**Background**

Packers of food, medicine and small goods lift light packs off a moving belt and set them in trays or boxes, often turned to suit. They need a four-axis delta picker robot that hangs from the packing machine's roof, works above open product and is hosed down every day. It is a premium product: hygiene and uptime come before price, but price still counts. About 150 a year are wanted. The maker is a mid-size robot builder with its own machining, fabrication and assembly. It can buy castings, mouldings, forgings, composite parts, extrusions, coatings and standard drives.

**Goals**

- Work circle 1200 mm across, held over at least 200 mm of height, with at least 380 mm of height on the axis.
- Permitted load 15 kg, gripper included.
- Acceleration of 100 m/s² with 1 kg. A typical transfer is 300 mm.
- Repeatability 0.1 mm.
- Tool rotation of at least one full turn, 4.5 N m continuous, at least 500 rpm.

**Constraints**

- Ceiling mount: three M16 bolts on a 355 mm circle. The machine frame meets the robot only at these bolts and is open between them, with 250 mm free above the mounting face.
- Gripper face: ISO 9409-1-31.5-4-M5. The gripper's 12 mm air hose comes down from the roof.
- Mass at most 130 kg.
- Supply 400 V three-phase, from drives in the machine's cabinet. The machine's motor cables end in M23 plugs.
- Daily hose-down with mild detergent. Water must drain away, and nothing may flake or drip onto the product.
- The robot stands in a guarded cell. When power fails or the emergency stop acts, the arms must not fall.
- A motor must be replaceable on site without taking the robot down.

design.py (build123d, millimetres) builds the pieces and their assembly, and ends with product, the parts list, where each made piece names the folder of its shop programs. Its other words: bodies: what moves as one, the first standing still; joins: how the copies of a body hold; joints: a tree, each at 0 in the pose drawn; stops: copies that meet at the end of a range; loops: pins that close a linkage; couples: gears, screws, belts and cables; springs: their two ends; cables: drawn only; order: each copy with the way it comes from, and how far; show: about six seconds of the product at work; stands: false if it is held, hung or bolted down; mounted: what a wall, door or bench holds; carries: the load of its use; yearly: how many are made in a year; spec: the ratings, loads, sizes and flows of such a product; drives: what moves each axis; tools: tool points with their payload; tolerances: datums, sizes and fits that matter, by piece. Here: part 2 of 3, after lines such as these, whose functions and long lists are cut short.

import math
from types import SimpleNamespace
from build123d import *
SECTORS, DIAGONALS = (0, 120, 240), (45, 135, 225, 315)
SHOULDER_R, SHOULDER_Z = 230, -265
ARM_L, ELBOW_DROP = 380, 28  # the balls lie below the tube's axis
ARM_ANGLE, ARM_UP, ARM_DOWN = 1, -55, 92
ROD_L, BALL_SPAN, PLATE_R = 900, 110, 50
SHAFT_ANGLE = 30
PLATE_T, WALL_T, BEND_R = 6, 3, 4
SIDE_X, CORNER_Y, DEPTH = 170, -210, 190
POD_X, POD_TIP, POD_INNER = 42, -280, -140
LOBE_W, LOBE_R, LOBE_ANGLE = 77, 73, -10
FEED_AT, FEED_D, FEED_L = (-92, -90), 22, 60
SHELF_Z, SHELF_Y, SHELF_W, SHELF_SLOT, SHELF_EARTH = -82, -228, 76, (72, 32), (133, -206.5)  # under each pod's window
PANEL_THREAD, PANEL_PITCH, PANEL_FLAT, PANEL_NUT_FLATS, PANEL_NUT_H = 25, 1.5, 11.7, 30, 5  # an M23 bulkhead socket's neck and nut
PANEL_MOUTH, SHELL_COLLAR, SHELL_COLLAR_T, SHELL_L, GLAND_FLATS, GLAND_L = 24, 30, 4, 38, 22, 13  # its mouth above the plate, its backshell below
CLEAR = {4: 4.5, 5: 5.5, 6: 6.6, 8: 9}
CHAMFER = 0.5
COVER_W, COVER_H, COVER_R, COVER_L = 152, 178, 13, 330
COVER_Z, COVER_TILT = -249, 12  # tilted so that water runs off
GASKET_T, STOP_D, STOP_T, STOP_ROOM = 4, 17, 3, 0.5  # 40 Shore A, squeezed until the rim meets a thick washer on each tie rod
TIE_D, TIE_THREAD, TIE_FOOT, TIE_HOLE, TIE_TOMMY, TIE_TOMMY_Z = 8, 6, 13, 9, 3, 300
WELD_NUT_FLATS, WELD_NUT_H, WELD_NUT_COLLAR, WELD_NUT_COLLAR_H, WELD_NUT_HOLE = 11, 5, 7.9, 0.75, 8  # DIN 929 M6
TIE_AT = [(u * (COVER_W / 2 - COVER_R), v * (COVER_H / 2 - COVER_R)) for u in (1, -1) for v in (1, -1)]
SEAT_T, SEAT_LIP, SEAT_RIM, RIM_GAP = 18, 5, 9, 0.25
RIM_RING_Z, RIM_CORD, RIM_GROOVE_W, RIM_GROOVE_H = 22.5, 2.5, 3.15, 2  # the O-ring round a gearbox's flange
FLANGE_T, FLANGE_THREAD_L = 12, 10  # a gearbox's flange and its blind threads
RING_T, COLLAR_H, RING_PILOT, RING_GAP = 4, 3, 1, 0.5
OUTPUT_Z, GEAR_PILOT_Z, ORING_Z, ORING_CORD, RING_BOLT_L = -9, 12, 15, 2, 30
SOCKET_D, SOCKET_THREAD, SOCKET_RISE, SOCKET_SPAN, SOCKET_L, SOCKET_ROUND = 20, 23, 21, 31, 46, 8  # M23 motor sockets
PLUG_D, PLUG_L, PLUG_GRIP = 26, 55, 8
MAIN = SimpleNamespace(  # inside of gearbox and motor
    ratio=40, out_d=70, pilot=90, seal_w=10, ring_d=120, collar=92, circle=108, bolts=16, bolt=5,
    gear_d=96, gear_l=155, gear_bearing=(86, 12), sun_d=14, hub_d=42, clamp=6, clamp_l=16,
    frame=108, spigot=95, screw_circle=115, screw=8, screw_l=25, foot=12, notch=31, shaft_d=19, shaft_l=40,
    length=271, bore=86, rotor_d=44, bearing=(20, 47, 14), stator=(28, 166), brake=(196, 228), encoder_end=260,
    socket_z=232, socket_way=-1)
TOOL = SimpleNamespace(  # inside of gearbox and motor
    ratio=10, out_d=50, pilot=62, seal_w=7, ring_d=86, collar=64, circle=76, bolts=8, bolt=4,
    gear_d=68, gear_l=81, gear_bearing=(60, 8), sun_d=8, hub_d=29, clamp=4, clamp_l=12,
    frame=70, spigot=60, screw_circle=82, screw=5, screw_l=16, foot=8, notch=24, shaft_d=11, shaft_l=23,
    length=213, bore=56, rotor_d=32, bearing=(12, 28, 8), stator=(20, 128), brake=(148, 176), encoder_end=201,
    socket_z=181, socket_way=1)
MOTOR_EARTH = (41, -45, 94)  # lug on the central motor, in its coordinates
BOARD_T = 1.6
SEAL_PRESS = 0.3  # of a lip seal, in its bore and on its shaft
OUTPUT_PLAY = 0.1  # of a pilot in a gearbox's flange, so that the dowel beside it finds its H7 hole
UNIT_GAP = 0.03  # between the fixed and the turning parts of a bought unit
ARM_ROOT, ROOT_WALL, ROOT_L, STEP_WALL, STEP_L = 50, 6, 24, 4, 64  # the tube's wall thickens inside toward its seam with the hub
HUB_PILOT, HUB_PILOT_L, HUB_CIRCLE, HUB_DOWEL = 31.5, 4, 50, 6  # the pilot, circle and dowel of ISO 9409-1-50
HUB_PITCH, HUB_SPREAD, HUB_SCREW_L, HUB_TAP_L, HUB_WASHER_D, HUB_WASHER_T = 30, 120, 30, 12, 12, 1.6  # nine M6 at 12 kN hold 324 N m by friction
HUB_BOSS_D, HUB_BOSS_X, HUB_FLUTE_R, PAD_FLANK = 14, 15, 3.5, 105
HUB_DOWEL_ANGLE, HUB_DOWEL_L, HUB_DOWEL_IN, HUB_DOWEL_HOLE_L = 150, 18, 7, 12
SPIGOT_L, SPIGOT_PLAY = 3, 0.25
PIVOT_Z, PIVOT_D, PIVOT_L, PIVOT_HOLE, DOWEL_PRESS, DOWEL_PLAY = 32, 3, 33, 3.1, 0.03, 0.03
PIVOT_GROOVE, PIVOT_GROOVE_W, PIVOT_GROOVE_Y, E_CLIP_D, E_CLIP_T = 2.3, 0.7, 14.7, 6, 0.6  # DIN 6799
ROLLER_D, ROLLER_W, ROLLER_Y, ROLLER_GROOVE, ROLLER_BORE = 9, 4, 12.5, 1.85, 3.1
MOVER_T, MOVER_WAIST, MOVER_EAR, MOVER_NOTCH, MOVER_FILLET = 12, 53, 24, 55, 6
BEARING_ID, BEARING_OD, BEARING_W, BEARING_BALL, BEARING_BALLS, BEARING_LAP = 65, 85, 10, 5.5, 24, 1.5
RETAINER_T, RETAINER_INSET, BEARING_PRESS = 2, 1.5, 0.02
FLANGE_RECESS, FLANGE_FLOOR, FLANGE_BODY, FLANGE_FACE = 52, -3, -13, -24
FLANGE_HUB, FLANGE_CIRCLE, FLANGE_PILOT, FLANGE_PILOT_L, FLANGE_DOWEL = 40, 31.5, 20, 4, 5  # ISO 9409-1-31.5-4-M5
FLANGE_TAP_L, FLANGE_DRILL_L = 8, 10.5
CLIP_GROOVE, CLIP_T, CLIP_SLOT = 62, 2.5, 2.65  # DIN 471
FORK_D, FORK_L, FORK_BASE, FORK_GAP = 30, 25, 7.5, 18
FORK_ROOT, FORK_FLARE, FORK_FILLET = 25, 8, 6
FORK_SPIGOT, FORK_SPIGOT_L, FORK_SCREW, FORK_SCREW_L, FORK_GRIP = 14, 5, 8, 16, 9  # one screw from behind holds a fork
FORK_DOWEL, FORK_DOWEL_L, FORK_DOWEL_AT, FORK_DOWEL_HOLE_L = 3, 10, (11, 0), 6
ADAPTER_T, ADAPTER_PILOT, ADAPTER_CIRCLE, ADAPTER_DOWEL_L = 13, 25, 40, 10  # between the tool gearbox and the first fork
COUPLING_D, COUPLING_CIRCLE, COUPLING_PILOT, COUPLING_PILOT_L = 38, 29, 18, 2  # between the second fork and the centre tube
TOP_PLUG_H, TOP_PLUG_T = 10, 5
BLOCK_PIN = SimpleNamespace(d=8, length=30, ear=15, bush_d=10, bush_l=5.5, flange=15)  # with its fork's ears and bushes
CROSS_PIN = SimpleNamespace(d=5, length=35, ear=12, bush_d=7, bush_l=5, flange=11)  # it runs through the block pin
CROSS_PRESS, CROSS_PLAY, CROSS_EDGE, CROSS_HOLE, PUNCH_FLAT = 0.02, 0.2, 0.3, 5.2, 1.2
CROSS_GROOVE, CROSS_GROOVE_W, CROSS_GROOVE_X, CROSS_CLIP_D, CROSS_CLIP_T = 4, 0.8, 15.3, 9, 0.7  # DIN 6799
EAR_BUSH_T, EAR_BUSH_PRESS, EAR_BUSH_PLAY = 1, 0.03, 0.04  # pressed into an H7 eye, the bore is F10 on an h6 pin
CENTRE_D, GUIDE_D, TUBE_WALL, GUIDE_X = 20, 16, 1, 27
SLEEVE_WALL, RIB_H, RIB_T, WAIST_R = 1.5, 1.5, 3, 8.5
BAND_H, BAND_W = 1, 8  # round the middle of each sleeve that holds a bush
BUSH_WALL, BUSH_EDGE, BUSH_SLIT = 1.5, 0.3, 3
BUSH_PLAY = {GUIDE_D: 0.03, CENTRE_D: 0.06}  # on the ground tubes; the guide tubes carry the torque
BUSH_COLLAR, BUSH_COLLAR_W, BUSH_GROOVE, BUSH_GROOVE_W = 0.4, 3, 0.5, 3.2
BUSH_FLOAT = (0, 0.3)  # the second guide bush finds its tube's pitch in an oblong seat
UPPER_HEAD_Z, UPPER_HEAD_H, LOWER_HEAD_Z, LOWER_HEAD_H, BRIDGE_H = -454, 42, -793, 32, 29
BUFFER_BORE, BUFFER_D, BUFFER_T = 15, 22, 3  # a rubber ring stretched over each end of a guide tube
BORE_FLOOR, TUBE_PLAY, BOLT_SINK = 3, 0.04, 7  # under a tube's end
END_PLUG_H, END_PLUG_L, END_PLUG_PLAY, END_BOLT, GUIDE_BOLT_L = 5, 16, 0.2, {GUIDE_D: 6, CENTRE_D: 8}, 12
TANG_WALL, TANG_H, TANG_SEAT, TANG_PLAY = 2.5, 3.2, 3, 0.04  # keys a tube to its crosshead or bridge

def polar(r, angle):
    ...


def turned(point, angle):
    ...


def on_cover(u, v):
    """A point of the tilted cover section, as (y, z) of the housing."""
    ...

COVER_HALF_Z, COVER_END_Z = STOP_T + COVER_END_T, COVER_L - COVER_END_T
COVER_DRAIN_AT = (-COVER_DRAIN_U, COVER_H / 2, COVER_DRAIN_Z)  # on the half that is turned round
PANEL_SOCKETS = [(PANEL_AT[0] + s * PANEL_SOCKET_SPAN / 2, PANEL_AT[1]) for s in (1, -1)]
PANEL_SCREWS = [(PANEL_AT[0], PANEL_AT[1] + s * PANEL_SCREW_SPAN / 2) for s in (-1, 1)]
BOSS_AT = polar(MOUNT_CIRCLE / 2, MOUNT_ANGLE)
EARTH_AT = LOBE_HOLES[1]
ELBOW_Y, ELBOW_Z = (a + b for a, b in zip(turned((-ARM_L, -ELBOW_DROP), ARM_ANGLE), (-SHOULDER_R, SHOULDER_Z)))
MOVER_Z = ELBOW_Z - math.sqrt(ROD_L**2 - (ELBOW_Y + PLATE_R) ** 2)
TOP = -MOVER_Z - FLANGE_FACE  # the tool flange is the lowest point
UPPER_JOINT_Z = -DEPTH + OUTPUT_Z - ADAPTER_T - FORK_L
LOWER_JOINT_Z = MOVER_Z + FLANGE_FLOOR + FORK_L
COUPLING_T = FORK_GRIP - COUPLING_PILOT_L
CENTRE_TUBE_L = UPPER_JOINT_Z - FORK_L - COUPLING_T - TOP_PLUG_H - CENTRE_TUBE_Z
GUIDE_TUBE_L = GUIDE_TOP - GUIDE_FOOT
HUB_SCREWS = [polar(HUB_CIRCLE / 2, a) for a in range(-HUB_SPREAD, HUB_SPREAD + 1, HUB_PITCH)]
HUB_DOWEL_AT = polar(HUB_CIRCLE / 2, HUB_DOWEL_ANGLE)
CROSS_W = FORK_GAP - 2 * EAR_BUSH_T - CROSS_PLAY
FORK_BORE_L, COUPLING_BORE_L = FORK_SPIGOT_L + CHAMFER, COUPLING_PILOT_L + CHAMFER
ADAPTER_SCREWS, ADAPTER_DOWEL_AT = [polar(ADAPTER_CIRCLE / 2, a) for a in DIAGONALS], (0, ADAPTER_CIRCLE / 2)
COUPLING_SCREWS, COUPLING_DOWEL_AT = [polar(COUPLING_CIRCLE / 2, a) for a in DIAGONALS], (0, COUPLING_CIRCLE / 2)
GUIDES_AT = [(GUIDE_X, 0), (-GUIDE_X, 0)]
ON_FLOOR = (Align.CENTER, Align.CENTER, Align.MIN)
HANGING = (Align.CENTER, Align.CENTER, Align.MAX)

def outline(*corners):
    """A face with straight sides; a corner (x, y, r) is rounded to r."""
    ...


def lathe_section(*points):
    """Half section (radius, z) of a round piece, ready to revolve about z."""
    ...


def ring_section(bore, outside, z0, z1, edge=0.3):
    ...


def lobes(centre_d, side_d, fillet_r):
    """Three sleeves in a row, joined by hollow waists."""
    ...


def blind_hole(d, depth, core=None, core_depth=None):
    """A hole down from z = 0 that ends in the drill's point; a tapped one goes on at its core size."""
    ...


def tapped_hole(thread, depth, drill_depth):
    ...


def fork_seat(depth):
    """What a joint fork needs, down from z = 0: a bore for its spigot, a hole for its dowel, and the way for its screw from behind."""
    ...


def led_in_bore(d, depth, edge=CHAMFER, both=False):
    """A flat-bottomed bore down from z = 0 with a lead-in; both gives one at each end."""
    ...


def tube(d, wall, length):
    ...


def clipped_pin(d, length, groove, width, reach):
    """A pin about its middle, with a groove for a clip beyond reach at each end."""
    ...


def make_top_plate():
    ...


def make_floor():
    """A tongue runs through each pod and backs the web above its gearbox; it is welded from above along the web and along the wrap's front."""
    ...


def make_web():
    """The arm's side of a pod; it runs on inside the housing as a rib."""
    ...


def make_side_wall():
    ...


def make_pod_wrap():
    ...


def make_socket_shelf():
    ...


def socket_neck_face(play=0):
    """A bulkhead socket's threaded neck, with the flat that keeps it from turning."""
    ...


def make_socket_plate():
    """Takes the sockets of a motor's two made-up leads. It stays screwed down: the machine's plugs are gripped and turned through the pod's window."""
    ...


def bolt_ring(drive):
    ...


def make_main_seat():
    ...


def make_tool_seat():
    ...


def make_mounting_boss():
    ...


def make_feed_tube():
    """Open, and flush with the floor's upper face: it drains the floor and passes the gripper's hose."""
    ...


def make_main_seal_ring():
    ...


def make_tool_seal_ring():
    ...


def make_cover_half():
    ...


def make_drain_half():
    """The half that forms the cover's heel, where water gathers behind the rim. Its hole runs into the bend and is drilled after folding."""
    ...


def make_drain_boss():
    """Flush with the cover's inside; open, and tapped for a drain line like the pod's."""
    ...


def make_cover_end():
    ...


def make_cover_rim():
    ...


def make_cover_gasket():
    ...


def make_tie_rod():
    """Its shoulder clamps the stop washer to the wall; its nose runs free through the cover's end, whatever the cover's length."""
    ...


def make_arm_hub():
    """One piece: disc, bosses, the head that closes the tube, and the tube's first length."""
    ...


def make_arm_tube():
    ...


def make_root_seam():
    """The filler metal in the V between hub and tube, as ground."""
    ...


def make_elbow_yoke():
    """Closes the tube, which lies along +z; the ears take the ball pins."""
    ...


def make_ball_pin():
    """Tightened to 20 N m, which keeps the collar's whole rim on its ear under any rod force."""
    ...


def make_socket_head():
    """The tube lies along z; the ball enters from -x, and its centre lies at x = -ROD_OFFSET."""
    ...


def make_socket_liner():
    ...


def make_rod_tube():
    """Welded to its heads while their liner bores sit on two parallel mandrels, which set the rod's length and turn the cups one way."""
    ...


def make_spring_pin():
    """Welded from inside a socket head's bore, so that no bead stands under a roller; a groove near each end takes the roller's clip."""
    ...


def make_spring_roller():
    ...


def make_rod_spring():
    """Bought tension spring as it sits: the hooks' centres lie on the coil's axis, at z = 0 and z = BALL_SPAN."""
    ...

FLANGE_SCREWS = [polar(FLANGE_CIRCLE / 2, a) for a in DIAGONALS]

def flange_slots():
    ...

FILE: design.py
def make_tool_flange():
    r, top, low = (BEARING_ID + BEARING_PRESS) / 2, MOVER_T / 2, -MOVER_T / 2
    hub, groove, c = FLANGE_HUB / 2, CLIP_GROOVE / 2, CHAMFER
    with BuildPart() as flange:
        revolve(lathe_section(
            (FLANGE_PILOT / 2, FLANGE_FACE), (hub - c, FLANGE_FACE), (hub, FLANGE_FACE + c), (hub, FLANGE_BODY), (r - c, FLANGE_BODY), (r, FLANGE_BODY + c),
            (r, low - CLIP_SLOT), (groove, low - CLIP_SLOT), (groove, low), (r, low), (r, low + BEARING_W),
            (r + BEARING_LAP, low + BEARING_W), (r + BEARING_LAP, top),
            (FLANGE_RECESS / 2, top), (FLANGE_RECESS / 2, FLANGE_FLOOR), (0, FLANGE_FLOOR),
            (0, FLANGE_FACE + FLANGE_PILOT_L), (FLANGE_PILOT / 2, FLANGE_FACE + FLANGE_PILOT_L)), Axis.Z)
        extrude(flange_slots(), amount=FLANGE_BODY, mode=Mode.SUBTRACT)
        with Locations((0, 0, FLANGE_FLOOR)):
            add(fork_seat(FLANGE_FLOOR - FLANGE_FACE), mode=Mode.SUBTRACT)
        with Locations(*[Plane((*at, FLANGE_FACE), z_dir=(0, 0, -1)) for at in FLANGE_SCREWS]):
            add(tapped_hole(5, FLANGE_TAP_L, FLANGE_DRILL_L), mode=Mode.SUBTRACT)
        with Locations(Plane((FLANGE_CIRCLE / 2, 0, FLANGE_FACE), z_dir=(0, 0, -1))):
            add(blind_hole(FLANGE_DOWEL, FLANGE_TAP_L), mode=Mode.SUBTRACT)
    return flange.part


# ---------------------------------------------------------------- telescopic shaft
# Each universal joint is a block with two pins that run right through it, so that no pin is a cantilever.
# The cross pin locks the block pin, and has a clip at each end. Their seats bear 75 MPa at 9 N m and 185 MPa at the brake's 22 N m, against a yield of 700.
def fork_ear_face(pin):
    """An ear in (y, z): round about the pin, flared at its root."""
    w, root, base = pin.ear / 2, FORK_ROOT / 2, FORK_L - FORK_BASE
    with BuildSketch() as face:
        add(outline((w, 0), (w, FORK_FLARE, FORK_FILLET), (root, base), (root, FORK_L), (-root, FORK_L), (-root, base), (-w, FORK_FLARE, FORK_FILLET), (-w, 0)))
        Circle(w)
    return face.sketch


def fork_for(pin):
    """The pin lies along x through the origin, the base at z = FORK_L."""
    base = FORK_L - FORK_BASE
    with BuildPart() as fork:
        with Locations((0, 0, FORK_L)):
            Cylinder(FORK_D / 2, FORK_L + pin.ear, align=HANGING)
        extrude(Plane.YZ * fork_ear_face(pin), amount=FORK_D, both=True, mode=Mode.INTERSECT)
        with Locations((0, 0, base)):
            Box(FORK_GAP, FORK_D, FORK_D, align=HANGING, mode=Mode.SUBTRACT)
            Cylinder(FORK_D / 2, FORK_BASE, align=ON_FLOOR)
        with Locations((0, 0, FORK_L)):
            Cylinder((FORK_SPIGOT - TUBE_PLAY) / 2, FORK_SPIGOT_L, align=ON_FLOOR)
        chamfer(fork.faces().sort_by(Axis.Z)[-1].edges(), CHAMFER)
        Hole(FORK_SCREW / 2)
        with Locations((*FORK_DOWEL_AT, FORK_L)):
            add(blind_hole(FORK_DOWEL - DOWEL_PRESS, FORK_DOWEL_HOLE_L), mode=Mode.SUBTRACT)
        with Locations(Plane.YZ):
            Hole(pin.bush_d / 2)
    return fork.part


def make_joint_fork():
    """At each end of the telescope."""
    return fork_for(CROSS_PIN)


def make_end_fork():
    """On the tool gearbox and on the tool flange."""
    return fork_for(BLOCK_PIN)


def make_joint_cross():
    with BuildPart() as cross:
        Box(CROSS_W, CROSS_W, CROSS_W)
        for side, pin in ((Plane.YZ, BLOCK_PIN), (Plane.XZ, CROSS_PIN)):
            with Locations(side.offset(CROSS_W / 2)):
                add(led_in_bore(pin.d - CROSS_PRESS, CROSS_W, CROSS_EDGE, both=True), mode=Mode.SUBTRACT)
    return cross.part


def make_block_pin():
    """The punch that presses it in holds it by the flat, and so lines its hole up with the block's."""
    with BuildPart() as pin:
        Cylinder(BLOCK_PIN.d / 2, BLOCK_PIN.length)
        chamfer(pin.edges().filter_by(GeomType.CIRCLE), CHAMFER)
        with Locations(Plane.XZ):
            Hole(CROSS_HOLE / 2)
        with Locations((0, BLOCK_PIN.d / 2, BLOCK_PIN.length / 2)):
            Box(BLOCK_PIN.d, 2 * PUNCH_FLAT, PUNCH_FLAT, align=HANGING, mode=Mode.SUBTRACT)
    return pin.part


def make_cross_pin():
    return clipped_pin(CROSS_PIN.d, CROSS_PIN.length, CROSS_GROOVE, CROSS_GROOVE_W, CROSS_GROOVE_X)


def make_centre_tube():
    return tube(CENTRE_D, TUBE_WALL, CENTRE_TUBE_L)


def make_guide_tube():
    """Has a plug in each end, welded in a jig that clamps both tangs in one plane.

    After welding, the two tubes of a shaft are straightened, ground true to their tangs, and ground to one length over their plugs.
    """
    return tube(GUIDE_D, TUBE_WALL, GUIDE_TUBE_L)


def make_top_plug():  # the centre tube's flange
    r, neck, spigot, under = COUPLING_D / 2, CENTRE_D / 2, (CENTRE_D - SPIGOT_PLAY) / 2 - TUBE_WALL, TOP_PLUG_H - TOP_PLUG_T
    with BuildPart() as plug:
        revolve(lathe_section((FORK_SPIGOT / 2, -SPIGOT_L), (spigot - CHAMFER, -SPIGOT_L), (spigot, CHAMFER - SPIGOT_L), (spigot, 0), (neck, 0),
                              (neck, under), (r - CHAMFER, under), (r, under + CHAMFER), (r, TOP_PLUG_H), (FORK_SPIGOT / 2, TOP_PLUG_H)), Axis.Z)
        with Locations((0, 0, TOP_PLUG_H)):
            add(led_in_bore(COUPLING_PILOT, COUPLING_BORE_L), mode=Mode.SUBTRACT)
        with Locations(*COUPLING_SCREWS):
            Hole(CLEAR[4] / 2)
        with Locations(COUPLING_DOWEL_AT):
            Hole((FORK_DOWEL - DOWEL_PRESS) / 2)
    return plug.part


def make_shaft_adapter():  # a fork's seat above, the centre tube's flange below
    r, pilot, c = COUPLING_D / 2, (COUPLING_PILOT - TUBE_PLAY) / 2, CHAMFER
    with BuildPart() as adapter:
        revolve(lathe_section((0, -FORK_GRIP), (pilot - c, -FORK_GRIP), (pilot, c - FORK_GRIP), (pilot, -COUPLING_T),
                              (r, -COUPLING_T), (r, -c), (r - c, 0), (0, 0)), Axis.Z)
        add(fork_seat(FORK_GRIP), mode=Mode.SUBTRACT)
        with Locations(*COUPLING_SCREWS):
            Hole(4 / 2)
        with Locations(FORK_DOWEL_AT, COUPLING_DOWEL_AT):
            Hole((FORK_DOWEL + DOWEL_PLAY) / 2)
    return adapter.part


def make_drive_adapter():  # the tool gearbox's flange above, a fork's seat below
    r, pilot, c, top = TOOL.out_d / 2, (ADAPTER_PILOT - OUTPUT_PLAY) / 2, CHAMFER, FLANGE_PILOT_L
    with BuildPart() as adapter:
        revolve(lathe_section((0, -ADAPTER_T), (r - c, -ADAPTER_T), (r, c - ADAPTER_T), (r, 0),
                              (pilot, 0), (pilot, top - c), (pilot - c, top), (0, top)), Axis.Z)
        with Locations(*ADAPTER_SCREWS):
            Hole(CLEAR[5] / 2)
        with Locations(ADAPTER_DOWEL_AT):
            add(blind_hole(FLANGE_DOWEL - DOWEL_PRESS, ADAPTER_DOWEL_L / 2 + 1), mode=Mode.SUBTRACT)
        with Locations(Plane((0, 0, -ADAPTER_T), x_dir=(1, 0, 0), z_dir=(0, 0, -1))):
            add(fork_seat(ADAPTER_T + top), mode=Mode.SUBTRACT)
    return adapter.part


def tang_face(tube_d, play=0):
    with BuildSketch() as face:
        SlotOverall(tube_d - 2 * END_PLUG_PLAY - play, END_BOLT[tube_d] + 2 * TANG_WALL - play)
    return face.sketch


def end_plug(tube_d):
    """Welded into a tube's end before the tube is ground; a bolt draws its tang into the crosshead."""
    r, spigot, end = (tube_d - END_PLUG_PLAY) / 2, (tube_d - SPIGOT_PLAY) / 2 - TUBE_WALL, END_PLUG_H - END_PLUG_L
    shoulder = END_PLUG_H - TANG_H
    with BuildPart() as plug:
        revolve(lathe_section((0, end), (spigot - CHAMFER, end), (spigot, end + CHAMFER), (spigot, 0), (r, 0), (r, shoulder), (0, shoulder)), Axis.Z)
        extrude(Plane.XY.offset(shoulder) * tang_face(tube_d, TANG_PLAY), amount=TANG_H)
        chamfer(plug.faces().sort_by(Axis.Z)[-1].edges(), BUSH_EDGE)
        Hole(END_BOLT[tube_d] / 2)
    return plug.part


def make_centre_plug():
    return end_plug(CENTRE_D)


def make_guide_plug():
    return end_plug(GUIDE_D)


# Sleeve diameters (centre, side), height, and the sleeves that carry a band.
UPPER_HEAD = SimpleNamespace(sleeves=(CENTRE_D + 2 * BUSH_WALL + 2 * SLEEVE_WALL, GUIDE_D + 2 * SLEEVE_WALL), height=UPPER_HEAD_H, banded=(1, 0))
LOWER_HEAD = SimpleNamespace(sleeves=(CENTRE_D + 2 * SLEEVE_WALL, GUIDE_D + 2 * BUSH_WALL + 2 * SLEEVE_WALL), height=LOWER_HEAD_H, banded=(0, 1))
BRIDGE = SimpleNamespace(sleeves=(FORK_D, GUIDE_D + 2 * SLEEVE_WALL), height=BRIDGE_H, banded=None)


def crosshead_faces(head):
    """Outlines of the waist, of the two end flanges and of the band."""
    waist = lobes(*head.sleeves, WAIST_R)
    flange = lobes(*[d + 2 * RIB_H for d in head.sleeves], WAIST_R - RIB_H)
    band = head.banded and lobes(*[d + 2 * BAND_H * on for d, on in zip(head.sleeves, head.banded)], WAIST_R)
    return waist, flange, band


def crosshead_body(head):
    waist, flange, band = crosshead_faces(head)
    with BuildPart() as body:
        extrude(waist, amount=head.height)
        for z in (0, head.height - RIB_T):
            extrude(Plane.XY.offset(z) * flange, amount=RIB_T)
        if band:
            extrude(Plane.XY.offset((head.height - BAND_W) / 2) * band, amount=BAND_W)
    return body.part


def bush_seat_face(tube_d, wider=0, travel=0):
    """Round, or drawn out along the tubes' pitch; across it, where the torque acts, a bush has no play."""
    d = tube_d + 2 * (BUSH_WALL + wider)
    with BuildSketch() as face:
        if travel:
            SlotOverall(d + travel, d)
        else:
            Circle(d / 2)
    return face.sketch


def bush_seat(tube_d, height, travel=0):
    """A bore with a groove in its middle for the collar of a bush."""
    seat, mouth, groove = (bush_seat_face(tube_d, wider, travel) for wider in (0, BUSH_EDGE, BUSH_GROOVE))
    with BuildPart() as bore:
        extrude(seat, amount=height)
        for end in (Plane.XY, -Plane.XY.offset(height)):
            extrude(end * mouth, amount=BUSH_EDGE, taper=45)
        extrude(Plane.XY.offset((height - BUSH_GROOVE_W) / 2) * groove, amount=BUSH_GROOVE_W)
    return bore.part


def tube_seat(tube_d, depth):
    """A blind bore up from z = 0, with a recess for the tang and a hole for the bolt."""
    with BuildPart() as bore:
        extrude(tang_face(tube_d), amount=TANG_SEAT)
        with Locations((0, 0, depth)):
            add(led_in_bore(tube_d + TUBE_PLAY, depth - TANG_SEAT))
        Cylinder(CLEAR[END_BOLT[tube_d]] / 2, BORE_FLOOR, align=HANGING)
    return bore.part


def make_upper_crosshead():
    """Keyed and bolted to the guide tubes; slides on the centre tube."""
    depth = UPPER_HEAD_H - BORE_FLOOR
    with BuildPart() as head:
        add(crosshead_body(UPPER_HEAD))
        add(bush_seat(CENTRE_D, UPPER_HEAD_H), mode=Mode.SUBTRACT)
        with Locations(*[Location((*at, depth), (180, 0, 0)) for at in GUIDES_AT]):
            add(tube_seat(GUIDE_D, depth), mode=Mode.SUBTRACT)
    return head.part


def make_lower_crosshead():
    """Keyed and bolted to the centre tube; slides on the guide tubes."""
    floor = BOLT_SINK + BORE_FLOOR
    with BuildPart() as head:
        add(crosshead_body(LOWER_HEAD))
        for at, travel in zip(GUIDES_AT, BUSH_FLOAT):
            with Locations(at):
                add(bush_seat(GUIDE_D, LOWER_HEAD_H, travel), mode=Mode.SUBTRACT)
        with Locations((0, 0, floor)):
            add(tube_seat(CENTRE_D, LOWER_HEAD_H - floor), mode=Mode.SUBTRACT)
        Cylinder(CENTRE_D / 2, BOLT_SINK, align=ON_FLOOR, mode=Mode.SUBTRACT)
    return head.part


def make_shaft_bridge():
    """Carries the lower joint's fork. It is keyed and bolted to the guide tubes, which pass the torque on by twisting when the shaft is drawn out."""
    with BuildPart() as bridge:
        add(crosshead_body(BRIDGE))
        with Locations(*[(*at, BORE_FLOOR) for at in GUIDES_AT]):
            add(tube_seat(GUIDE_D, BRIDGE_H - BORE_FLOOR), mode=Mode.SUBTRACT)
        with Locations(Plane.YX):
            add(fork_seat(BRIDGE_H), mode=Mode.SUBTRACT)
    return bridge.part


def slide_bush(tube_d, head_h):
    """Slit, so that its collar snaps into the crosshead's groove; the tube then keeps it there."""
    bore, r, end, c, w = (tube_d + BUSH_PLAY[tube_d]) / 2, tube_d / 2 + BUSH_WALL, head_h / 2 - BUSH_EDGE, BUSH_EDGE, BUSH_COLLAR_W / 2
    with BuildPart() as bush:
        revolve(lathe_section((bore + c, -end), (r, -end), (r, -w), (r + BUSH_COLLAR, -w), (r + BUSH_COLLAR, w - 2 * BUSH_COLLAR), (r, w),
                              (r, end), (bore + c, end), (bore, end - c), (bore, c - end)), Axis.Z)
        Box(BUSH_SLIT, tube_d, head_h, align=(Align.CENTER, Align.MIN, Align.CENTER), mode=Mode.SUBTRACT)
    return bush.part


def make_centre_bush():
    return slide_bush(CENTRE_D, UPPER_HEAD_H)


def make_guide_bush():
    return slide_bush(GUIDE_D, LOWER_HEAD_H)


# ---------------------------------------------------------------- bought: planetary gearboxes with flange output
def motor_screws(drive):
    return [polar(drive.screw_circle / 2, a) for a in DIAGONALS]


def clamp_hub_z(drive):
    return drive.gear_l - drive.shaft_l - 6


def clamp_screw_at(drive):
    """Under the head of the screw that draws the input hub shut; a main gearbox has it outside the side wall, so that its motor comes off alone."""
    return Plane((drive.clamp * 1.25, (drive.shaft_d + drive.clamp) / 2 + 1, drive.gear_l - 6 - drive.clamp * 1.5), z_dir=(1, 0, 0))


def gear_bearing_zs(drive):
    return SEAT_T + 2, clamp_hub_z(drive) - 2 - drive.gear_bearing[1]


def gearbox_case(drive):
    pilot, groove, flange = (drive.pilot - UNIT_GAP) / 2, drive.pilot / 2 - 0.8 * ORING_CORD, SEAT_T + FLANGE_T
    hub_z, ring = clamp_hub_z(drive), drive.gear_bearing[0] / 2
    with BuildPart() as case:
        revolve(lathe_section((0, GEAR_PILOT_Z), (pilot - CHAMFER, GEAR_PILOT_Z), (pilot, GEAR_PILOT_Z + CHAMFER), (pilot, ORING_Z - 1.35),
                              (groove, ORING_Z - 1.35), (groove, ORING_Z + 1.35), (pilot, ORING_Z + 1.35),
                              (pilot, SEAT_T), (drive.ring_d / 2 - 1, SEAT_T), (drive.ring_d / 2, SEAT_T + 1), (drive.ring_d / 2, flange),
                              (drive.gear_d / 2, flange), (drive.gear_d / 2, hub_z + 4), (0, hub_z + 4)), Axis.Z)
        with BuildSketch(Plane.XY.offset(hub_z + 4)) as adapter:
            Rectangle(drive.frame, drive.frame)
            chamfer(adapter.vertices(), drive.screw)
        extrude(amount=drive.gear_l - hub_z - 4)
        revolve(lathe_section((0, 0), (drive.out_d / 2 + 1, 0), (drive.out_d / 2 + 1, SEAT_T + 2), (ring, SEAT_T + 2), (ring, hub_z - 1),
                              (drive.hub_d / 2 + UNIT_GAP, hub_z - 1), (drive.hub_d / 2 + UNIT_GAP, hub_z + 8),
                              (drive.hub_d / 2 + 6, hub_z + 8), (drive.hub_d / 2 + 6, drive.gear_l - 4), (drive.spigot / 2, drive.gear_l - 4),
                              (drive.spigot / 2, drive.gear_l), (0, drive.gear_l)), Axis.Z, mode=Mode.SUBTRACT)
        with Locations(*[(*at, SEAT_T) for at in bolt_ring(drive)]):
            Cylinder(drive.bolt / 2, FLANGE_THREAD_L, align=ON_FLOOR, mode=Mode.SUBTRACT)
        with Locations(*[(*at, drive.gear_l) for at in motor_screws(drive)]):
            Hole(drive.screw / 2, 2.2 * drive.screw)
        with Locations(clamp_screw_at(drive)):  # way for the key
            Cylinder(drive.clamp, drive.frame, align=ON_FLOOR, mode=Mode.SUBTRACT)
    return case.part


def gearbox_output(drive, pilot, holes):
    """The planet carrier with its flange; holes are (x, y, diameter, depth)."""
    r, end, sun = drive.out_d / 2, clamp_hub_z(drive) - 2, drive.sun_d / 2 + 1
    with BuildPart() as output:
        revolve(lathe_section((0, OUTPUT_Z + 5), (pilot / 2, OUTPUT_Z + 5), (pilot / 2, OUTPUT_Z), (r - 1, OUTPUT_Z),
                              (r, OUTPUT_Z + 1), (r, end), (sun, end), (sun, SEAT_T + 8), (0, SEAT_T + 8)), Axis.Z)
        for x, y, d, depth in holes:
            with Locations((x, y, OUTPUT_Z)):
                Cylinder(d / 2, depth, align=ON_FLOOR, mode=Mode.SUBTRACT)
    return output.part


def gearbox_input(drive):
    """The sun shaft with its slit clamping hub."""
    z, r, sun, screw = clamp_hub_z(drive), drive.hub_d / 2, drive.sun_d / 2, clamp_screw_at(drive)
    with BuildPart() as hub:
        revolve(lathe_section((0, SEAT_T + 10), (sun, SEAT_T + 10), (sun, z), (r, z), (r, drive.gear_l - 6),
                              (drive.shaft_d / 2, drive.gear_l - 6), (drive.shaft_d / 2, z + 5), (0, z + 5)), Axis.Z)
        with Locations((0, r, drive.gear_l)):
            Box(1.5, 2 * r, drive.shaft_l - 2, align=HANGING, mode=Mode.SUBTRACT)
        with Locations(screw):
            Cylinder(drive.clamp * 0.9, r, align=ON_FLOOR, mode=Mode.SUBTRACT)
            Cylinder(CLEAR[drive.clamp] / 2, screw.origin.X, align=HANGING, mode=Mode.SUBTRACT)
            Hole(drive.clamp / 2)
    return hub.part


def plain_ring(bore, outside, z0, z1):
    with BuildPart() as ring:
        revolve(ring_section(bore, outside, z0, z1), Axis.Z)
    return ring.part


def gearbox_bearing(drive):
    return plain_ring(drive.out_d + UNIT_GAP, drive.gear_bearing[0], 0, drive.gear_bearing[1])


# ---------------------------------------------------------------- bought: servo motors with brake and absolute encoder
def motor_bearing_zs(drive):
    return 3, drive.stator[1] + 8


def socket_mouths(drive):
    """The mouths of the power and the encoder socket, with z pointing out of them."""
    z = drive.socket_z + drive.socket_way * SOCKET_L
    return [Plane((s * SOCKET_SPAN / 2, drive.frame / 2 + SOCKET_RISE, z), z_dir=(0, 0, drive.socket_way)) for s in (1, -1)]


def socket_elbow():
    """The body behind a socket's mouth, rounded where it turns into the motor."""
    r = SOCKET_D / 2
    with BuildPart() as elbow:
        revolve(lathe_section((0, -SOCKET_L - r), (r, -SOCKET_L - r, SOCKET_ROUND), (r, -r), (0, -r)), Axis.Z)
    return elbow.part

def motor_housing(drive, earth=None):
    half, notch, (shaft, seat_d, width) = drive.frame / 2, drive.notch, drive.bearing
    front, rear = motor_bearing_zs(drive)
    bore, cap, elbow = drive.bore / 2, drive.length - 6, socket_elbow()
    with BuildPart() as motor:
        with BuildSketch() as flange:
            Rectangle(drive.frame, drive.frame)
            chamfer(flange.vertices(), drive.screw)
        extrude(amount=drive.foot)
        quarter = [(half, notch - 5), (half - 1.5, notch - 4), (half - 1.5, notch, 1), (notch, notch, 4),
                   (notch, half - 1.5, 1), (notch - 4, half - 1.5), (notch - 5, half)]
        extrude(outline(*[turned(p, a) for a in (0, 90, 180, 270) for p in quarter]), amount=cap)
        with BuildSketch(Plane.XY.offset(cap)):  # the encoder's cap
            RectangleRounded(drive.frame - 4, 2 * notch - 2, 3)
            RectangleRounded(2 * notch - 2, drive.frame - 4, 3)
        extrude(amount=drive.length - cap)
        with BuildSketch(Plane.YZ):  # bevelled on the side away from the sockets
            Polygon((-half, cap + 1), (-half, drive.length), (-half / 3, drive.length), align=None)
        extrude(amount=notch - 8, both=True, mode=Mode.SUBTRACT)
        with Locations((0, 0, drive.length)):  # the cap's screws
            with GridLocations(2 * notch - 8, drive.frame - 10, 2, 2):
                Cylinder(2.5, 3)
        Cylinder((drive.spigot - UNIT_GAP) / 2, 3, align=HANGING)
        revolve(lathe_section((0, -3), (shaft / 2 + 1, -3), (shaft / 2 + 1, front), (seat_d / 2, front),
                              (seat_d / 2, front + width), (bore, front + width), (bore, rear), (seat_d / 2, rear),
                              (seat_d / 2, rear + width), (bore, rear + width), (bore, cap), (0, cap)), Axis.Z, mode=Mode.SUBTRACT)
        with Locations(*[(*at, drive.foot) for at in motor_screws(drive)]):
            Hole(CLEAR[drive.screw] / 2, drive.foot)
        for mouth in socket_mouths(drive):
            with Locations((mouth.origin.X, half - 2, drive.socket_z)):
                Box(SOCKET_D + 2, 6, SOCKET_D + 4, align=(Align.CENTER, Align.MIN, Align.CENTER))
                Cylinder(SOCKET_D / 2 - 1, SOCKET_RISE + 2, rotation=(-90, 0, 0), align=ON_FLOOR)
            with Locations(mouth):
                add(elbow)
                Cylinder(SOCKET_THREAD / 2, 20, align=HANGING)
                Cylinder(SOCKET_D / 2 - 1.5, 14, align=HANGING, mode=Mode.SUBTRACT)
        if earth:
            with BuildSketch(Plane.XY.offset(earth[2])):
                x, y = earth[:2]
                add(outline((x + 5, y - 5, 4), (x + 5, y + 5, 4), (notch - 6, y + 5), (notch - 6, 2 - half), (notch - 14, 2 - half), (notch - 14, y - 5, 4)))
                with Locations(earth[:2]):
                    Circle(5 / 2, mode=Mode.SUBTRACT)
            extrude(amount=-8)
    return motor.part


def motor_rotor(drive):
    shaft, journal, drum, (z0, z1) = drive.shaft_d / 2, drive.bearing[0] / 2, drive.rotor_d / 2, drive.stator
    with BuildPart() as rotor:
        revolve(lathe_section((0, -drive.shaft_l), (shaft - CHAMFER, -drive.shaft_l), (shaft, CHAMFER - drive.shaft_l),
                              (shaft, 0), (journal, 0), (journal, z0 + 8), (drum, z0 + 8), (drum, z1 - 8),
                              (journal, z1 - 8), (journal, drive.encoder_end - 4), (0, drive.encoder_end - 4)), Axis.Z)
    return rotor.part


def motor_stator(drive):
    return plain_ring(drive.rotor_d + 1.5, drive.bore, *drive.stator)


def motor_brake(drive):
    return plain_ring(drive.bearing[0] + 1, drive.bore, *drive.brake)


def motor_encoder(drive):
    return plain_ring(drive.bearing[0] + 1, drive.bore * 0.7, drive.brake[1], drive.encoder_end)


def encoder_board(drive):
    with BuildPart() as board:
        with Locations((0, 0, drive.encoder_end)):
            Cylinder(drive.bore * 0.35, BOARD_T, align=ON_FLOOR)
            with Locations((0, 0, BOARD_T)):
                Box(10, 10, 1.4, align=ON_FLOOR)  # signal chip
            with Locations((0, drive.bore / 4, BOARD_T)):
                Box(14, 4, 3, align=ON_FLOOR)  # header for the motor's inner leads
    return board.part


def motor_bearing(drive):
    return plain_ring(drive.bearing[0] + UNIT_GAP, drive.bearing[1], 0, drive.bearing[2])


# ---------------------------------------------------------------- bought: seals, plugs, terminals, bearing, fasteners
def lip_seal(drive):
    r, h, w = (drive.out_d - SEAL_PRESS) / 2, (drive.pilot - drive.out_d) / 2 + SEAL_PRESS, drive.seal_w
    case = [(0.93, 0), (1, 0.1), (1, 0.9), (0.93, 1), (0.76, 1), (0.72, 0.95), (0.72, 0.28)]
    lip = [(0.3, 0.28), (0.25, 0.42), (0.3, 0.56), (0.3, 0.95), (0.23, 0.95), (0, 0.72), (0.205, 0.28), (0.22, 0)]
    with BuildPart() as seal:
        revolve(lathe_section(*[(r + a * h, b * w) for a, b in case], *[(r + a * w, b * w) for a, b in lip]), Axis.Z)
    return seal.part


def o_ring(bore, cord):
    with BuildPart() as ring:
        Torus((bore + cord) / 2, cord / 2)
    return ring.part


def flanged_bush(pin):
    """The flange's underside lies at z = 0; the bore is drawn as it is once pressed in."""
    r, bore, end = (pin.bush_d + EAR_BUSH_PRESS) / 2, (pin.d + EAR_BUSH_PLAY) / 2, EAR_BUSH_T - pin.bush_l
    with BuildPart() as bush:
        revolve(lathe_section((bore, end), (r - BUSH_EDGE, end), (r, end + CHAMFER), (r, 0), (pin.flange / 2, 0),
                              (pin.flange / 2, EAR_BUSH_T), (bore + BUSH_EDGE, EAR_BUSH_T), (bore, EAR_BUSH_T - BUSH_EDGE)), Axis.Z)
    return bush.part


def e_clip(groove, outside, thickness):
    throat, mouth = 0.33 * groove, 0.56 * groove
    with BuildPart() as clip:
        with BuildSketch():
            Circle(outside / 2)
            Circle(groove / 2, mode=Mode.SUBTRACT)
            add(outline((0, -throat), (outside / 2, -mouth), (outside / 2, mouth), (0, throat)), mode=Mode.SUBTRACT)
        extrude(amount=thickness)
    return clip.part


def make_motor_plug():
    with BuildPart() as plug:
        end = PLUG_L - PLUG_GRIP
        revolve(lathe_section((0, 0), (SOCKET_THREAD / 2, 0), (SOCKET_THREAD / 2, -PLUG_GRIP), (PLUG_D / 2, -PLUG_GRIP),
                              (PLUG_D / 2, 12), (11, 13), (11, end - 10), (8, end), (0, end)), Axis.Z)
    return plug.part


def make_panel_socket():
    """Fitted from below, z = 0 on the plate. Its contacts lie in a sealed backshell, whose gland grips the lead's jacket and takes its pull."""
    shell = -PLATE_T - SHELL_L
    with BuildPart() as socket:
        extrude(Plane.XY.offset(-PLATE_T) * socket_neck_face(), amount=PLATE_T + PANEL_NUT_H + 2)
        Cylinder(SOCKET_THREAD / 2, PANEL_MOUTH, align=ON_FLOOR)
        with Locations((0, 0, PANEL_MOUTH)):
            Hole(SOCKET_D / 2 - 1.5, 14)
            with Locations((SOCKET_D / 2 - 1.5, 0)):
                Box(2, 2, 14, align=HANGING)  # key
        with Locations((0, 0, -PLATE_T)):
            Cylinder(SHELL_COLLAR / 2, SHELL_COLLAR_T, align=HANGING)
            Cylinder(PLUG_D / 2, SHELL_L, align=HANGING)
        with Locations(-Plane.XY.offset(shell)):
            add(hexagon(GLAND_FLATS, GLAND_L, crown=5))
    return socket.part


def make_socket_nut():
    with BuildPart() as part:
        add(hexagon(PANEL_NUT_FLATS, PANEL_NUT_H))
        Hole(PANEL_THREAD / 2)
    return part.part


LUG_T, LUG_SLEEVE, LUG_END, LUG_WIRE_Z = 0.8, 7.3, 17.8, 2


def make_earth_lug():
    with BuildPart() as lug:
        with BuildSketch():
            Circle(4.75)
            Rectangle(LUG_SLEEVE, 3.4, align=(Align.MIN, Align.CENTER))
            Circle(2.65, mode=Mode.SUBTRACT)
        extrude(amount=LUG_T)
        with BuildSketch(Plane.YZ.offset(LUG_SLEEVE - LUG_T)):
            with Locations((0, LUG_WIRE_Z)):
                Circle(2)
                Circle(2 - LUG_T, mode=Mode.SUBTRACT)
        extrude(amount=4.8)
    return lug.part


def make_earth_washer():
    with BuildPart() as washer:
        with BuildSketch():
            Circle(5)
            Circle(2.65, mode=Mode.SUBTRACT)
            with PolarLocations(5, 12):  # between the teeth
                Rectangle(2.4, 0.6, mode=Mode.SUBTRACT)
        extrude(amount=WASHER_T)
    return washer.part


def make_lug_sleeve():
    with BuildPart() as sleeve:
        with BuildSketch(Plane.YZ.offset(LUG_SLEEVE)):
            with Locations((0, LUG_WIRE_Z)):
                Circle(2.45)
                Circle(2.03, mode=Mode.SUBTRACT)
        extrude(amount=LUG_END - LUG_SLEEVE)
    return sleeve.part


BEARING_PITCH = (BEARING_ID + BEARING_OD) / 2


def bearing_ring(bore, outside):
    with BuildPart() as ring:
        revolve(ring_section(bore, outside, 0, BEARING_W), Axis.Z)
        with Locations((0, 0, BEARING_W / 2)):
            Torus(BEARING_PITCH / 2, BEARING_BALL / 2 + UNIT_GAP, mode=Mode.SUBTRACT)
    return ring.part


def make_bearing_balls():
    with BuildPart() as balls:
        revolve(ring_section(BEARING_PITCH - 2, BEARING_PITCH + 2, 1.5, BEARING_W / 2 - 0.5), Axis.Z)  # cage
        with Locations((0, 0, BEARING_W / 2)):
            with PolarLocations(BEARING_PITCH / 2, BEARING_BALLS):
                Sphere(BEARING_BALL / 2)
    return balls.part


def make_circlip():
    inner, width, lug, gap = CLIP_GROOVE / 2, 6.3, 7.8, 8
    with BuildPart() as clip:
        with BuildSketch():
            with Locations((0, 0.2 * width)):
                Circle(inner + 0.8 * width)
            Rectangle(gap + 12, inner + lug, align=(Align.CENTER, Align.MAX))
            Circle(inner + lug, mode=Mode.INTERSECT)
            Circle(inner, mode=Mode.SUBTRACT)
            Rectangle(gap, 2 * inner, align=(Align.CENTER, Align.MAX), mode=Mode.SUBTRACT)
            with Locations(*[(s * (gap / 2 + 3), -inner - lug / 2 + 0.5) for s in (1, -1)]):
                Circle(1.5, mode=Mode.SUBTRACT)
        extrude(amount=CLIP_T)
    return clip.part


HEXAGON = {4: (7, 2.8), 5: (8, 3.5), 6: (10, 4), 8: (13, 5.3)}  # across flats, height of a bolt's head
CAP_HEAD = {4: (7, 3), 5: (8.5, 4), 6: (10, 5), 8: (13, 6)}  # diameter, key
BUTTON_HEAD = {5: (9.5, 2.75, 3)}  # diameter, height, key
FLANGE_HEAD = {6: (14.2, 1.1, 2, 6.6)}  # the flange's diameter, its rim and its crown, and the head's height
NUT_H, CAP_NUT_H, CAP_NUT_THREAD, WASHER_T = 4.7, 9, 7, 1


def shank(d, length):
    return lathe_section((0, 0), (d / 2, 0), (d / 2, 0.6 - length), (d / 2 - 0.6, -length), (0, -length))


def hexagon(flats, height, crown=0.5):
    corner_r = flats / math.sqrt(3) + 0.01
    with BuildPart() as head:
        with BuildSketch():
            RegularPolygon(flats / 2, 6, major_radius=False)
        extrude(amount=height)
        revolve(lathe_section((0, 0), (corner_r, 0), (corner_r, height - crown), (flats / 2 - crown / 2, height), (0, height)), Axis.Z, mode=Mode.INTERSECT)
    return head.part


def hex_bolt(d, length):
    with BuildPart() as bolt:
        add(hexagon(*HEXAGON[d]))
        revolve(shank(d, length), Axis.Z)
    return bolt.part


def flange_bolt(d, length):
    across, rim, crown, height = FLANGE_HEAD[d]
    with BuildPart() as bolt:
        add(hexagon(HEXAGON[d][0], height))
        revolve(lathe_section((0, 0), (across / 2, 0), (across / 2, rim), (d / 2, rim + crown), (0, rim + crown)), Axis.Z)
        revolve(shank(d, length), Axis.Z)
    return bolt.part


def socket_screw(d, length, button=False):
    across, height, key = BUTTON_HEAD[d] if button else (CAP_HEAD[d][0], d, CAP_HEAD[d][1])
    crown = [(across / 2, 0.4), (across * 0.4, height * 0.65), (key * 0.65, height)] if button else [(across / 2, height - 0.4), (across / 2 - 0.4, height)]
    with BuildPart() as screw:
        revolve(lathe_section((0, 0), (across / 2, 0), *crown, (0, height)), Axis.Z)
        revolve(shank(d, length), Axis.Z)
        with BuildSketch(Plane.XY.offset(height)):
            RegularPolygon(key / 2, 6, major_radius=False)
        extrude(amount=-0.55 * height, mode=Mode.SUBTRACT)
    return screw.part


def nut(d, height):
    with BuildPart() as part:
        add(hexagon(HEXAGON[d][0], height))
        Hole(d / 2)
    return part.part


def make_hub_screw():
    """Drawn with its washer, which bears at z = 0."""
    with BuildPart() as screw:
        Cylinder(HUB_WASHER_D / 2, HUB_WASHER_T, align=ON_FLOOR)
        with Locations((0, 0, HUB_WASHER_T)):
            add(socket_screw(6, HUB_SCREW_L))
    return screw.part


def make_weld_nut():
    with BuildPart() as part:
        add(hexagon(WELD_NUT_FLATS, WELD_NUT_H))
        Cylinder(WELD_NUT_COLLAR / 2, WELD_NUT_COLLAR_H, align=HANGING)
        Hole(TIE_THREAD / 2)
    return part.part


def make_cap_nut():
    with BuildPart() as part:
        add(hexagon(HEXAGON[TIE_THREAD][0], CAP_NUT_H, crown=2.5))
        Cylinder(TIE_THREAD / 2, CAP_NUT_THREAD, align=ON_FLOOR, mode=Mode.SUBTRACT)
    return part.part


def dowel(d, length):
    with BuildPart() as pin:
        Cylinder(d / 2, length, align=ON_FLOOR)
        chamfer(pin.edges().filter_by(GeomType.CIRCLE), d / 10)
    return pin.part


# ---------------------------------------------------------------- places of the copies
def axis_at(origin, z, x=None):
    return Location(Plane(origin, z_dir=z, x_dir=x))


FLIP = Rot(180, 0, 0)
HOUSING = Pos(0, 0, TOP)
PODS = [HOUSING * Rot(0, 0, a) for a in SECTORS]
TILTED = (0, *polar(1, COVER_TILT))
COVERS = [pod * axis_at((SIDE_X, *on_cover(0, 0)), (1, 0, 0), TILTED) for pod in PODS]
DRAIN_HALVES = [at * Pos(0, 0, COVER_HALF_Z) * Rot(0, 0, 180) for at in COVERS]
DRAINS = [at * axis_at(COVER_DRAIN_AT, (0, -1, 0)) for at in DRAIN_HALVES]
MAIN.places = [pod * axis_at((POD_X, -SHOULDER_R, SHOULDER_Z), (1, 0, 0), TILTED) for pod in PODS]
TOOL.places = [HOUSING * Pos(0, 0, -DEPTH) * Rot(0, 0, 180 + LOBE_ANGLE)]
for unit in (MAIN, TOOL):
    unit.motors = [at * Pos(0, 0, unit.gear_l) for at in unit.places]
ARMS = [pod * Pos(0, -SHOULDER_R, SHOULDER_Z) * Rot(ARM_ANGLE, 0, 0) for pod in PODS]
ROOTS = [arm * Pos(0, -ARM_ROOT, 0) * Rot(90, 0, 0) for arm in ARMS]
HUBS = [arm * Location(Plane.YZ.offset(POD_X)) for arm in ARMS]
MOVER = HOUSING * Pos(0, 0, MOVER_Z)
SHAFT = HOUSING * Rot(0, 0, SHAFT_ANGLE)
ROD_WAY = Vector(0, -PLATE_R - ELBOW_Y, MOVER_Z - ELBOW_Z).normalized()
# At each ball: x points out through the socket, z along the rod. Two for each rod, the elbow's first.
ROD_ENDS = [pod * axis_at((s * BALL_SPAN / 2, y, z), ROD_WAY * way, (s, 0, 0))
            for pod in PODS for s in (1, -1) for y, z, way in ((ELBOW_Y, ELBOW_Z, 1), (-PLATE_R, MOVER_Z, -1))]
OUTWARD = Rot(0, 90, 0)
ROLLERS = [end * Pos(0, s * ROLLER_Y, PIVOT_Z) * Rot(-90 * s, 0, 0) for end in ROD_ENDS for s in (1, -1)]
# A spring's z runs from the roller in its short hook to the roller in its long one; the two of a set lie opposite ways.
SPRINGS = [ROD_ENDS[4 * k + 2 * side + low] * axis_at((0, (1 - 2 * low) * -ROLLER_Y, PIVOT_Z), (-1, 0, 0), (0, 0, 2 * low - 1))
           for k in range(3) for low in (0, 1) for side in (0, 1)]
FORKS = [SHAFT * Pos(0, 0, UPPER_JOINT_Z), SHAFT * Pos(0, 0, UPPER_JOINT_Z) * Rot(0, 0, 90) * FLIP,
         SHAFT * Pos(0, 0, LOWER_JOINT_Z) * Rot(0, 0, 90), SHAFT * Pos(0, 0, LOWER_JOINT_Z) * FLIP]
END_FORKS, JOINT_FORKS = FORKS[::3], FORKS[1:3]
CROSS_CLIPS = [at * Rot(0, 90 * s, 0) * Pos(0, 0, CROSS_GROOVE_X + (CROSS_GROOVE_W - CROSS_CLIP_T) / 2) for at in JOINT_FORKS for s in (1, -1)]
GUIDES = [SHAFT * Pos(*at) for at in GUIDES_AT]
EARTH = HOUSING * Pos(*EARTH_AT)
LUGS = [EARTH * Pos(0, 0, -PLATE_T - WASHER_T) * Rot(0, 0, 172) * FLIP, EARTH * Pos(0, 0, -PLATE_T - WASHER_T - LUG_T) * Rot(0, 0, -90) * FLIP,
        TOOL.motors[0] * Pos(*MOTOR_EARTH) * Pos(0, 0, WASHER_T) * Rot(0, 0, 180), HOUSING * Pos(*SHELF_EARTH, SHELF_Z + WASHER_T) * Rot(0, 0, 90)]
CLIPS = [roller * Pos(0, 0, PIVOT_GROOVE_Y - ROLLER_Y + (PIVOT_GROOVE_W - E_CLIP_T) / 2) * Rot(0, 0, 180) for roller in ROLLERS]
ADAPTER = SHAFT * Pos(0, 0, OUTPUT_Z - DEPTH)
COUPLING = SHAFT * Pos(0, 0, UPPER_JOINT_Z - FORK_L) * Rot(0, 0, 90)
PANELS = [pod * Pos(0, 0, SHELF_Z + PLATE_T) for pod in PODS]
# The gearboxes' output flanges: the threads, then the H7 dowel hole of ISO 9409-1.
MAIN_OUTPUT_HOLES = [*[(*polar(HUB_CIRCLE / 2, HUB_DOWEL_ANGLE + a), 6, HUB_TAP_L) for a in range(HUB_PITCH, 360, HUB_PITCH)],
                     (*HUB_DOWEL_AT, HUB_DOWEL, HUB_DOWEL_IN + 1)]
TOOL_OUTPUT_HOLES = [*[(*turned(ADAPTER_DOWEL_AT, a), 5, 9) for a in range(45, 360, 45)],
                     (*ADAPTER_DOWEL_AT, FLANGE_DOWEL, ADAPTER_DOWEL_L / 2 + 1)]

if __name__ == "__main__":
    web, side_wall, wrap, shelf = make_web(), make_side_wall(), make_pod_wrap(), make_socket_shelf()
    main_seat, main_ring, boss = make_main_seat(), make_main_seal_ring(), make_mounting_boss()
    half, end, rim, gasket, tie_rod = make_cover_half(), make_cover_end(), make_cover_rim(), make_cover_gasket(), make_tie_rod()
    weld_nut, cap_nut, bonded_seal = make_weld_nut(), make_cap_nut(), tube(11, 2.15, WASHER_T)
    stop_washer, drain_half, drain_boss = tube(STOP_D, 5.3, STOP_T), make_drain_half(), make_drain_boss()
    gear_case, gear_input, gear_bearing = gearbox_case(MAIN), gearbox_input(MAIN), gearbox_bearing(MAIN)
    gear_output = gearbox_output(MAIN, HUB_PILOT, MAIN_OUTPUT_HOLES)
    motor, stator, rotor, rotor_bearing = motor_housing(MAIN), motor_stator(MAIN), motor_rotor(MAIN), motor_bearing(MAIN)
    brake, encoder, board = motor_brake(MAIN), motor_encoder(MAIN), encoder_board(MAIN)
    main_seal, main_o_ring, main_rim_seal = lip_seal(MAIN), o_ring(MAIN.pilot - 2 * ORING_CORD, ORING_CORD), o_ring(MAIN.ring_d, RIM_CORD)
    main_bolt, main_screw, main_clamp = hex_bolt(MAIN.bolt, RING_BOLT_L), socket_screw(MAIN.screw, MAIN.screw_l), socket_screw(MAIN.clamp, MAIN.clamp_l)
    plug, panel_socket, socket_nut = make_motor_plug(), make_panel_socket(), make_socket_nut()
    socket_plate, panel_screw = make_socket_plate(), socket_screw(5, 12)
    tool_gear_bearing, tool_rotor_bearing = gearbox_bearing(TOOL), motor_bearing(TOOL)
    tool_bolt, tool_screw = hex_bolt(TOOL.bolt, RING_BOLT_L), socket_screw(TOOL.screw, TOOL.screw_l)
    hub, arm_tube, root_seam, yoke = make_arm_hub(), make_arm_tube(), make_root_seam(), make_elbow_yoke()
    hub_screw, hub_dowel = make_hub_screw(), dowel(HUB_DOWEL, HUB_DOWEL_L)
    ball_pin, head, liner, rod_tube = make_ball_pin(), make_socket_head(), make_socket_liner(), make_rod_tube()
    pivot, roller, roller_clip, spring = make_spring_pin(), make_spring_roller(), e_clip(PIVOT_GROOVE, E_CLIP_D, E_CLIP_T), make_rod_spring()
    fork, fork_screw, fork_dowel = make_joint_fork(), socket_screw(FORK_SCREW, FORK_SCREW_L), dowel(FORK_DOWEL, FORK_DOWEL_L)
    end_fork, end_bush, ear_bush = make_end_fork(), flanged_bush(BLOCK_PIN), flanged_bush(CROSS_PIN)
    cross, block_pin, cross_pin, cross_clip = make_joint_cross(), make_block_pin(), make_cross_pin(), e_clip(CROSS_GROOVE, CROSS_CLIP_D, CROSS_CLIP_T)
    adapter_screw, shaft_screw = socket_screw(5, 20), socket_screw(4, 10)
    guide_tube, guide_plug, guide_bush = make_guide_tube(), make_guide_plug(), make_guide_bush()
    guide_bolt, buffer = flange_bolt(END_BOLT[GUIDE_D], GUIDE_BOLT_L), tube(BUFFER_D, (BUFFER_D - BUFFER_BORE) / 2, BUFFER_T)
    retainer_screw, earth_screw, earth_nut = socket_screw(5, 10, button=True), socket_screw(5, 8, button=True), nut(5, NUT_H)
    lug, sleeve, washer = make_earth_lug(), make_lug_sleeve(), make_earth_washer()
    BEARING = MOVER * Pos(0, 0, -MOVER_T / 2)

    assembly = Compound(children=[
        HOUSING * make_top_plate(),  # Top plate-1
        HOUSING * Pos(0, 0, -DEPTH) * make_floor(),  # Floor-1
        *[pod * Pos(POD_X, 0, 0) * web for pod in PODS],  # Web
        *[pod * side_wall for pod in PODS],  # Side wall
        *[pod * Pos(POD_X + PLATE_T, 0, 0) * wrap for pod in PODS],  # Pod wrap
        *[pod * Pos(0, 0, SHELF_Z) * shelf for pod in PODS],  # Socket shelf
        *[pod * Pos(*BOSS_AT) * boss for pod in PODS],  # Mounting boss
        HOUSING * Pos(*FEED_AT, -DEPTH) * make_feed_tube(),  # Feed tube-1
        *[at * main_seat for at in MAIN.places],  # Main seat
        TOOL.places[0] * make_tool_seat(),  # Tool seat-1
        *[at * Pos(*tie, -WALL_T) * FLIP * weld_nut for at in COVERS for tie in TIE_AT],  # Weld nut

        *[at * gear_case for at in MAIN.places],  # Main gearbox
        *[at * Pos(0, 0, z) * gear_bearing for at in MAIN.places for z in gear_bearing_zs(MAIN)],  # Main output bearing
        *[at * gear_output for at in HUBS],  # Main gear output
        *[at * gear_input for at in MAIN.places],  # Main gear input
        *[at * Location(clamp_screw_at(MAIN)) * main_clamp for at in MAIN.places],  # Main clamp screw
        *[at * motor for at in MAIN.motors],  # Main motor
        *[at * stator for at in MAIN.motors],  # Main stator
        *[at * rotor for at in MAIN.motors],  # Main rotor
        *[at * Pos(0, 0, z) * rotor_bearing for at in MAIN.motors for z in motor_bearing_zs(MAIN)],  # Main rotor bearing
        *[at * brake for at in MAIN.motors],  # Main brake
        *[at * encoder for at in MAIN.motors],  # Main encoder
        *[at * board for at in MAIN.motors],  # Main encoder board
        *[at * Pos(*hole, MAIN.foot) * main_screw for at in MAIN.motors for hole in motor_screws(MAIN)],  # Main motor screw
        *[at * Pos(0, 0, ORING_Z) * main_o_ring for at in MAIN.places],  # Main O-ring
        *[at * Pos(0, 0, RIM_RING_Z) * main_rim_seal for at in MAIN.places],  # Main rim seal
        *[at * Pos(0, 0, RING_PILOT) * main_seal for at in MAIN.places],  # Main lip seal
        *[at * main_ring for at in MAIN.places],  # Main seal ring
        *[at * Pos(*hole, -RING_T) * FLIP * main_bolt for at in MAIN.places for hole in bolt_ring(MAIN)],  # Main gearbox bolt
        *[at * Location(socket_mouths(MAIN)[0]) * plug for at in MAIN.motors],  # Power plug
        *[at * Location(socket_mouths(MAIN)[1]) * plug for at in MAIN.motors],  # Encoder plug
        *[pod * Pos(0, 0, SHELF_Z) * socket_plate for pod in PODS],  # Socket plate
        *[at * Pos(*hole) * panel_screw for at in PANELS for hole in PANEL_SCREWS],  # Socket plate screw
        *[at * Pos(*PANEL_SOCKETS[0]) * panel_socket for at in PANELS],  # Power socket
        *[at * Pos(*PANEL_SOCKETS[1]) * panel_socket for at in PANELS],  # Encoder socket
        *[at * Pos(*hole) * Rot(0, 0, 90) * socket_nut for at in PANELS for hole in PANEL_SOCKETS],  # Socket nut

        *[at * Pos(*tie) * stop_washer for at in COVERS for tie in TIE_AT],  # Stop washer
        *[at * Pos(*tie, STOP_T) * tie_rod for at in COVERS for tie in TIE_AT],  # Tie rod
        *[at * gasket for at in COVERS],  # Cover gasket
        *[at * Pos(0, 0, STOP_T) * rim for at in COVERS],  # Cover rim
        *[at * Pos(0, 0, COVER_HALF_Z) * half for at in COVERS],  # Cover half
        *[at * drain_half for at in DRAIN_HALVES],  # Drain half
        *[at * drain_boss for at in DRAINS],  # Drain boss
        *[at * Pos(0, 0, COVER_END_Z) * end for at in COVERS],  # Cover end
        *[at * Pos(*tie, COVER_L) * bonded_seal for at in COVERS for tie in TIE_AT],  # Bonded seal
        *[at * Pos(*tie, COVER_L + WASHER_T) * cap_nut for at in COVERS for tie in TIE_AT],  # Cap nut

        TOOL.places[0] * gearbox_case(TOOL),  # Tool gearbox-1
        *[TOOL.places[0] * Pos(0, 0, z) * tool_gear_bearing for z in gear_bearing_zs(TOOL)],  # Tool output bearing
        SHAFT * Pos(0, 0, -DEPTH) * gearbox_output(TOOL, ADAPTER_PILOT, TOOL_OUTPUT_HOLES),  # Tool gear output-1
        TOOL.places[0] * gearbox_input(TOOL),  # Tool gear input-1
        TOOL.places[0] * Location(clamp_screw_at(TOOL)) * socket_screw(TOOL.clamp, TOOL.clamp_l),  # Tool clamp screw-1
        TOOL.motors[0] * motor_housing(TOOL, MOTOR_EARTH),  # Tool motor-1
        TOOL.motors[0] * motor_stator(TOOL),  # Tool stator-1
        TOOL.motors[0] * motor_rotor(TOOL),  # Tool rotor-1
        *[TOOL.motors[0] * Pos(0, 0, z) * tool_rotor_bearing for z in motor_bearing_zs(TOOL)],  # Tool rotor bearing
        TOOL.motors[0] * motor_brake(TOOL),  # Tool brake-1
        TOOL.motors[0] * motor_encoder(TOOL),  # Tool encoder-1
        TOOL.motors[0] * encoder_board(TOOL),  # Tool encoder board-1
        *[TOOL.motors[0] * Pos(*hole, TOOL.foot) * tool_screw for hole in motor_screws(TOOL)],  # Tool motor screw
        TOOL.places[0] * Pos(0, 0, ORING_Z) * o_ring(TOOL.pilot - 2 * ORING_CORD, ORING_CORD),  # Tool O-ring-1
        TOOL.places[0] * Pos(0, 0, RIM_RING_Z) * o_ring(TOOL.ring_d, RIM_CORD),  # Tool rim seal-1
        TOOL.places[0] * Pos(0, 0, RING_PILOT) * lip_seal(TOOL),  # Tool lip seal-1
        TOOL.places[0] * make_tool_seal_ring(),  # Tool seal ring-1
        *[TOOL.places[0] * Pos(*hole, -RING_T) * FLIP * tool_bolt for hole in bolt_ring(TOOL)],  # Tool gearbox bolt

        *[at * lug for at in LUGS],  # Earth lug
        *[at * sleeve for at in LUGS],  # Lug sleeve
        *[at * washer for at in (EARTH, *[lug_at * Pos(0, 0, -WASHER_T) for lug_at in (LUGS[0], LUGS[2], LUGS[3])])],  # Earth washer
        LUGS[1] * Pos(0, 0, LUG_T) * hex_bolt(5, 25),  # Earth stud-1
        *[EARTH * Pos(0, 0, WASHER_T + n * NUT_H) * earth_nut for n in (0, 1)],  # Earth nut
        *[at * Pos(0, 0, LUG_T) * earth_screw for at in LUGS[2:]],  # Earth screw

        *[arm * hub for arm in ARMS],  # Arm hub
        *[at * arm_tube for at in ROOTS],  # Arm tube
        *[at * root_seam for at in ROOTS],  # Root seam
        *[arm * axis_at((0, -ARM_L, 0), (0, 1, 0), (-1, 0, 0)) * yoke for arm in ARMS],  # Elbow yoke
        *[at * Pos(*hole, HUB_BOSS_X - POD_X) * FLIP * hub_screw for at in HUBS for hole in HUB_SCREWS],  # Hub screw
